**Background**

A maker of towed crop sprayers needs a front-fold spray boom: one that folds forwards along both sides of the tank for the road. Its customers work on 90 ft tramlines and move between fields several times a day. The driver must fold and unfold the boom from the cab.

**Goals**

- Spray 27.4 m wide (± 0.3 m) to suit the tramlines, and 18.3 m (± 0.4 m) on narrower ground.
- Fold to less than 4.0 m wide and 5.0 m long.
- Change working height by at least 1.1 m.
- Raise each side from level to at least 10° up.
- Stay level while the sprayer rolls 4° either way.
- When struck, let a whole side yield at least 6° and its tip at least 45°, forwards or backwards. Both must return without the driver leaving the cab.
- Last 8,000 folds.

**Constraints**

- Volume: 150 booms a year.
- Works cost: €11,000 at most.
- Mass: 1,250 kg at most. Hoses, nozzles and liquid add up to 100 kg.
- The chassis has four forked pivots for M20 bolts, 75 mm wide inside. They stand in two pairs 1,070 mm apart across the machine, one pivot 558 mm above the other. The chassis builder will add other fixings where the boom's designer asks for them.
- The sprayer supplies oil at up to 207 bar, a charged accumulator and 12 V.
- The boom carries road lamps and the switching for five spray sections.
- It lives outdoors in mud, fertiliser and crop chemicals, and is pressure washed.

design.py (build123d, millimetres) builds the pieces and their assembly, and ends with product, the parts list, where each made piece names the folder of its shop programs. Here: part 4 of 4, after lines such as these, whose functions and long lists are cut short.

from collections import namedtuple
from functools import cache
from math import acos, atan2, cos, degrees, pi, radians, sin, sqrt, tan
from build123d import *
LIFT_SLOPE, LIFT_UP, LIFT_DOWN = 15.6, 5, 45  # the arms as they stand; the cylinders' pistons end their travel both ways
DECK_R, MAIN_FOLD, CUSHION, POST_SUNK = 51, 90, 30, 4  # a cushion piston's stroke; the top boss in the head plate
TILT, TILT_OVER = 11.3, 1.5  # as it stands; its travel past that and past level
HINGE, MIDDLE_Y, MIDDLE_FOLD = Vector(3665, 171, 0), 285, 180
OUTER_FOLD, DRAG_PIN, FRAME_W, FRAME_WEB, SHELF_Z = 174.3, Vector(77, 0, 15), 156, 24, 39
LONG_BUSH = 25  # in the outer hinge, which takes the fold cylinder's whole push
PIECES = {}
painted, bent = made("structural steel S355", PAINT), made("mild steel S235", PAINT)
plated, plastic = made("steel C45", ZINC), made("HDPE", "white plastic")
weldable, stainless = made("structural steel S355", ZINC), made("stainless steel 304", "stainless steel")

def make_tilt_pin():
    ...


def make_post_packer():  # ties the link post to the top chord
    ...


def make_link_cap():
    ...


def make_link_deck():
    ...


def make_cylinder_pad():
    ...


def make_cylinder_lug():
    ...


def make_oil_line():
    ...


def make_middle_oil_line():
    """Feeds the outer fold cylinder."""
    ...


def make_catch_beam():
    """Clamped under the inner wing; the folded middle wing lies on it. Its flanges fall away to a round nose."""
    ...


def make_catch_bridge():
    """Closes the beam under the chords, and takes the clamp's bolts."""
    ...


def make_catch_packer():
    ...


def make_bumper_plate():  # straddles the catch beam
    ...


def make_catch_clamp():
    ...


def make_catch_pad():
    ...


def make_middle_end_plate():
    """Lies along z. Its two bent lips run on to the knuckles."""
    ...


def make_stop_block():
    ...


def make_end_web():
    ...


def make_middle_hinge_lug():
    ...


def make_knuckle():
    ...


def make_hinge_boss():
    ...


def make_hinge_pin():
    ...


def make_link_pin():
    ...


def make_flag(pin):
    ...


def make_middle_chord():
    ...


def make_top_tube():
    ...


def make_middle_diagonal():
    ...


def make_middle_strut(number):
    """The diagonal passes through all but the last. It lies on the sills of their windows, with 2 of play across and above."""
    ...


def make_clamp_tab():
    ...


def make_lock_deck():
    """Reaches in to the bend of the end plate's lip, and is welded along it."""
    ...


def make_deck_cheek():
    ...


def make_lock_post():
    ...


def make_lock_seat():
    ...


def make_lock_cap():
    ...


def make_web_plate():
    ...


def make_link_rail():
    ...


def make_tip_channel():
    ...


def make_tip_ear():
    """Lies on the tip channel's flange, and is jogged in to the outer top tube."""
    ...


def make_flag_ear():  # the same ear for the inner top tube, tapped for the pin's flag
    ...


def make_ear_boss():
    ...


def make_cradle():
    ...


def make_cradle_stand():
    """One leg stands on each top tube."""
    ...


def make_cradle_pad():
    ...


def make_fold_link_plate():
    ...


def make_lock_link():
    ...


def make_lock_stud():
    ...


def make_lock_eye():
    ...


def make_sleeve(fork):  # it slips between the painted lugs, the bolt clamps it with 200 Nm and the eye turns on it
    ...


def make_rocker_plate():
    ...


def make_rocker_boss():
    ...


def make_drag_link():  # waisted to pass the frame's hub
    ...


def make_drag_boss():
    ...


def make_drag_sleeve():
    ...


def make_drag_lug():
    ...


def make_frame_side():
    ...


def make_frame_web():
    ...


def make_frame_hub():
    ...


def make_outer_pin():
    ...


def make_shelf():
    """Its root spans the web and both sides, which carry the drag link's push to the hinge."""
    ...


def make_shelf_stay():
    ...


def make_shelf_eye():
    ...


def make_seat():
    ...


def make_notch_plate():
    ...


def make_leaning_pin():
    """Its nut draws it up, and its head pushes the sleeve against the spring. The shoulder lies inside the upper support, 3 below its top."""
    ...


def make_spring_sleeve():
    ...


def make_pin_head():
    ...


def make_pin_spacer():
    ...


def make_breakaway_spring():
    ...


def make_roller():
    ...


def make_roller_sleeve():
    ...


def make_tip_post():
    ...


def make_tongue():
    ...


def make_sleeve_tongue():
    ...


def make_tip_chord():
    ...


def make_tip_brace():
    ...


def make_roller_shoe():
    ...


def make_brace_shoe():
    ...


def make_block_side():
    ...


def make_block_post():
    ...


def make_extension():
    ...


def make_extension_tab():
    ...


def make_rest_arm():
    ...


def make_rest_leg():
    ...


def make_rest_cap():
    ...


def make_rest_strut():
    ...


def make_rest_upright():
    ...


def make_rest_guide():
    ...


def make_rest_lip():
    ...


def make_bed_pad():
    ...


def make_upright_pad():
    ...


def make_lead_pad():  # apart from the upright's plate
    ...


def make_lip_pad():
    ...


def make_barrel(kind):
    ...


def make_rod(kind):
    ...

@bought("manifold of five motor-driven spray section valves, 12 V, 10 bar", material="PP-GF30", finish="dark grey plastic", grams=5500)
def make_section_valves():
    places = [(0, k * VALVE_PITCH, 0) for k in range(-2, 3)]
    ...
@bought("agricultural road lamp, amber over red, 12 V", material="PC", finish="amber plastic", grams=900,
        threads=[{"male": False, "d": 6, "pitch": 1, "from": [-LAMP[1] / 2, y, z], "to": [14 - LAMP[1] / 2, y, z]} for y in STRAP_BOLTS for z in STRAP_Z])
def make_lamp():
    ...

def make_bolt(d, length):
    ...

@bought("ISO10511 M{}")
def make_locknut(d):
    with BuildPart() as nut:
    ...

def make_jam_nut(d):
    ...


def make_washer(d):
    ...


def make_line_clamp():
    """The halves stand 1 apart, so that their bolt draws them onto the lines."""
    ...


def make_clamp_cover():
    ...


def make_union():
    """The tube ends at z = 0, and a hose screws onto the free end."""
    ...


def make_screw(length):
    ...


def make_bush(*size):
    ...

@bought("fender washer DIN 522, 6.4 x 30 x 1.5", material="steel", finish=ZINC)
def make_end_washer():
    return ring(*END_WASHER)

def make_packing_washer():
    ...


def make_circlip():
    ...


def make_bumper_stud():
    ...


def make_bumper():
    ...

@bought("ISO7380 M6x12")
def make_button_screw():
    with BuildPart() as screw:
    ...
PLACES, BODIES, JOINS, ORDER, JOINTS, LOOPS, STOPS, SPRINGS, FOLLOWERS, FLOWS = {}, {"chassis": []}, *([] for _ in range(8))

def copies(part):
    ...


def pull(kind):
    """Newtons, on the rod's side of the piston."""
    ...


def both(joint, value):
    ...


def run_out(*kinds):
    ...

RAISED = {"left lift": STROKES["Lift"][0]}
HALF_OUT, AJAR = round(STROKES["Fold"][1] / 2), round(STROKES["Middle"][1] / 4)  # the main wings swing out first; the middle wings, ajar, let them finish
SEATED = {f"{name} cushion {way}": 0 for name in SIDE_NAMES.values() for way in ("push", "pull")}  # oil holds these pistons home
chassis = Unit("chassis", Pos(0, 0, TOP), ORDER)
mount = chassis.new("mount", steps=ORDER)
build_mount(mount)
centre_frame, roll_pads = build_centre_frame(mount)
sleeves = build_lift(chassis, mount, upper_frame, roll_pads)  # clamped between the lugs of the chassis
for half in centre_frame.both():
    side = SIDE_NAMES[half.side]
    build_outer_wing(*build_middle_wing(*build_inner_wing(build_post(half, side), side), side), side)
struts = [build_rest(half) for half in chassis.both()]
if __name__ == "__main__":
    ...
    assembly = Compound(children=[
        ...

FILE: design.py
        *copies(make_post_packer()),  # Post packer
        *copies(make_link_deck()),  # Link deck
        *copies(make_link_cap()),  # Link cap
        *copies(make_cylinder_pad()),  # Cylinder pad
        *copies(make_cylinder_lug()),  # Cylinder lug
        *copies(make_oil_line()),  # Oil line
        *copies(make_middle_oil_line()),  # Middle oil line
        *copies(make_clamp_tab()),  # Clamp tab
        *copies(make_union()),  # Union
        *copies(make_line_clamp()),  # Line clamp
        *copies(make_clamp_cover()),  # Clamp cover
        *copies(make_bolt(6, 35)),  # Bolt 6x35
        *copies(make_catch_beam()),  # Catch beam
        *copies(make_catch_bridge()),  # Catch bridge
        *copies(make_catch_packer()),  # Catch packer
        *copies(make_catch_pad()),  # Catch pad
        *copies(make_bumper_plate()),  # Bumper plate
        *copies(make_bumper()),  # Bumper
        *copies(make_bumper_stud()),  # Bumper stud
        *copies(make_screw(45)),  # Screw 45
        *copies(make_catch_clamp()),  # Catch clamp
        *copies(make_barrel("Tilt")),  # Tilt barrel
        *copies(make_rod("Tilt")),  # Tilt rod
        *copies(make_tilt_pin()),  # Tilt pin
        *copies(make_bolt(10, 65)),  # Bolt 10x65
        *copies(make_middle_chord()),  # Middle chord
        *copies(make_middle_strut(1)),  # Middle strut 1
        *copies(make_middle_strut(2)),  # Middle strut 2
        *copies(make_middle_strut(3)),  # Middle strut 3
        *copies(make_middle_strut(4)),  # Middle strut 4
        *copies(make_middle_diagonal()),  # Middle diagonal
        *copies(make_middle_end_plate()),  # Middle end plate
        *copies(make_web_plate()),  # Web plate
        *copies(make_top_tube()),  # Top tube
        *copies(make_link_rail()),  # Link rail
        *copies(make_tip_channel()),  # Tip channel
        *copies(make_tip_ear()),  # Tip ear
        *copies(make_flag_ear()),  # Flag ear
        *copies(make_ear_boss()),  # Ear boss
        *copies(make_end_web()),  # End web
        *copies(make_cradle_stand()),  # Cradle stand
        *copies(make_cradle()),  # Cradle
        *copies(make_deck_cheek()),  # Deck cheek
        *copies(make_lock_deck()),  # Lock deck
        *copies(make_lock_post()),  # Lock post
        *copies(make_lock_seat()),  # Lock seat
        *copies(make_lock_cap()),  # Lock cap
        *copies(make_knuckle()),  # Knuckle
        *copies(make_stop_block()),  # Stop block
        *copies(make_bolt(20, 50)),  # Bolt 20x50
        *copies(make_middle_hinge_lug()),  # Middle hinge lug
        *copies(make_hinge_boss()),  # Hinge boss
        *copies(make_cradle_pad()),  # Cradle pad
        *copies(make_jam_nut(20)),  # Jam nut 20
        *copies(make_hinge_pin()),  # Hinge pin
        *copies(make_circlip()),  # Circlip
        *copies(make_link_pin()),  # Link pin
        *copies(make_flag(25)),  # Flag 25
        *copies(make_fold_link_plate()),  # Fold link plate
        *copies(make_lock_link()),  # Lock link
        *copies(make_lock_eye()),  # Lock eye
        *copies(make_lock_stud()),  # Lock stud
        *copies(make_sleeve(36)),  # Sleeve 36
        *copies(make_bolt(20, 80)),  # Bolt 20x80
        *copies(make_barrel("Middle")),  # Middle barrel
        *copies(make_rod("Middle")),  # Middle rod
        *copies(make_frame_web()),  # Frame web
        *copies(make_frame_side()),  # Frame side
        *copies(make_shelf()),  # Shelf
        *copies(make_shelf_stay()),  # Shelf stay
        *copies(make_shelf_eye()),  # Shelf eye
        *copies(make_seat()),  # Seat
        *copies(make_drag_lug()),  # Drag lug
        *copies(make_frame_hub()),  # Frame hub
        *copies(make_bush(20, LONG_BUSH)),  # Bush 20x25
        *copies(make_bush(20)),  # Bush 20
        *copies(make_notch_plate()),  # Notch plate
        *copies(make_bolt(10, 35)),  # Bolt 10x35
        *copies(make_tip_post()),  # Tip post
        *copies(make_tongue()),  # Tongue
        *copies(make_sleeve_tongue()),  # Sleeve tongue
        *copies(make_tip_chord()),  # Tip chord
        *copies(make_tip_brace()),  # Tip brace
        *copies(make_roller_shoe()),  # Roller shoe
        *copies(make_brace_shoe()),  # Brace shoe
        *copies(make_block_side()),  # Block side
        *copies(make_block_post()),  # Block post
        *copies(make_extension()),  # Extension
        *copies(make_packing_washer()),  # Packing washer
        *copies(make_extension_tab()),  # Extension tab
        *copies(make_bolt(10, 100)),  # Bolt 10x100
        *copies(make_roller_sleeve()),  # Roller sleeve
        *copies(make_roller()),  # Roller
        *copies(make_washer(12)),  # Washer 12
        *copies(make_bolt(12, 45)),  # Bolt 12x45
        *copies(make_breakaway_spring()),  # Breakaway spring
        *copies(make_washer(24)),  # Washer 24
        *copies(make_spring_sleeve()),  # Spring sleeve
        *copies(make_leaning_pin()),  # Leaning pin
        *copies(make_pin_head()),  # Pin head
        *copies(make_pin_spacer()),  # Pin spacer
        *copies(make_rocker_boss()),  # Rocker boss
        *copies(make_rocker_plate()),  # Rocker plate
        *copies(make_sleeve(60)),  # Sleeve 60
        *copies(make_barrel("Outer")),  # Outer barrel
        *copies(make_rod("Outer")),  # Outer rod
        *copies(make_drag_link()),  # Drag link
        *copies(make_drag_boss()),  # Drag boss
        *copies(make_drag_sleeve()),  # Drag sleeve
        *copies(make_bolt(20, 100)),  # Bolt 20x100
        *copies(make_outer_pin()),  # Outer pin
        *copies(make_flag(20)),  # Flag 20
        *copies(make_bolt(12, 80)),  # Bolt 12x80
        *copies(make_rest_arm()),  # Rest arm
        *copies(make_rest_leg()),  # Rest leg
        *copies(make_rest_cap()),  # Rest cap
        *copies(make_rest_strut()),  # Rest strut
        *copies(make_rest_upright()),  # Rest upright
        *copies(make_rest_guide()),  # Rest guide
        *copies(make_rest_lip()),  # Rest lip
        *copies(make_bed_pad()),  # Bed pad
        *copies(make_upright_pad()),  # Upright pad
        *copies(make_lead_pad()),  # Lead pad
        *copies(make_lip_pad()),  # Lip pad
    ])

    product = {
        "name": "Front-fold sprayer boom, 27.4 m", "yearly": 150, "part_of": "towed crop sprayer", "stands": False, "mounted": struts + sleeves,
        "pieces": PIECES, "bodies": BODIES, "joins": JOINS, "joints": JOINTS, "loops": LOOPS, "stops": STOPS,
        "springs": SPRINGS, "followers": FOLLOWERS, "order": ORDER,
        "carries": [{"on": ["Nozzle rail-1"], "newtons": 150}, {"on": ["Lower chord-1", "Lower chord-3", "Middle chord-1", "Middle chord-2"], "newtons": 800}],  # full spray lines
        "spec": {"size": [4380, 3620, 1855], "grams": 1136000, "flows": FLOWS, "work": [
            {"drive": "left lift", "by": "fluid", "out": "lower frame", "travel": LIFT_UP + LIFT_SLOPE + LIFT_DOWN, "rated": 2 * pull("Lift")},
            {"drive": "left fold", "by": "fluid", "out": "left post", "travel": MAIN_FOLD, "rated": pull("Fold")},
            {"drive": "left tilt", "by": "fluid", "out": "left inner wing", "travel": TILT, "rated": pull("Tilt")},
            {"drive": "left middle", "by": "fluid", "out": "left middle wing", "travel": MIDDLE_FOLD, "rated": pull("Middle")},
            {"drive": "left outer", "by": "fluid", "out": "left breakaway frame", "travel": OUTER_FOLD, "rated": pull("Outer")}]},
        "show": [{"move": SEATED | move, "seconds": seconds} for move, seconds in (
            (RAISED, 0.4), (both("fold", HALF_OUT), 0.7), (both("middle", AJAR), 0.4), (run_out("Fold"), 0.7), (run_out("Middle"), 1.3), (run_out("Outer", "Tilt"), 1.6),
            ({"left lift": 18, "right tip.turn": 45, "left cushion push": -15}, 0.6), ({"right tip.turn": 0}, 0.4))],
    }
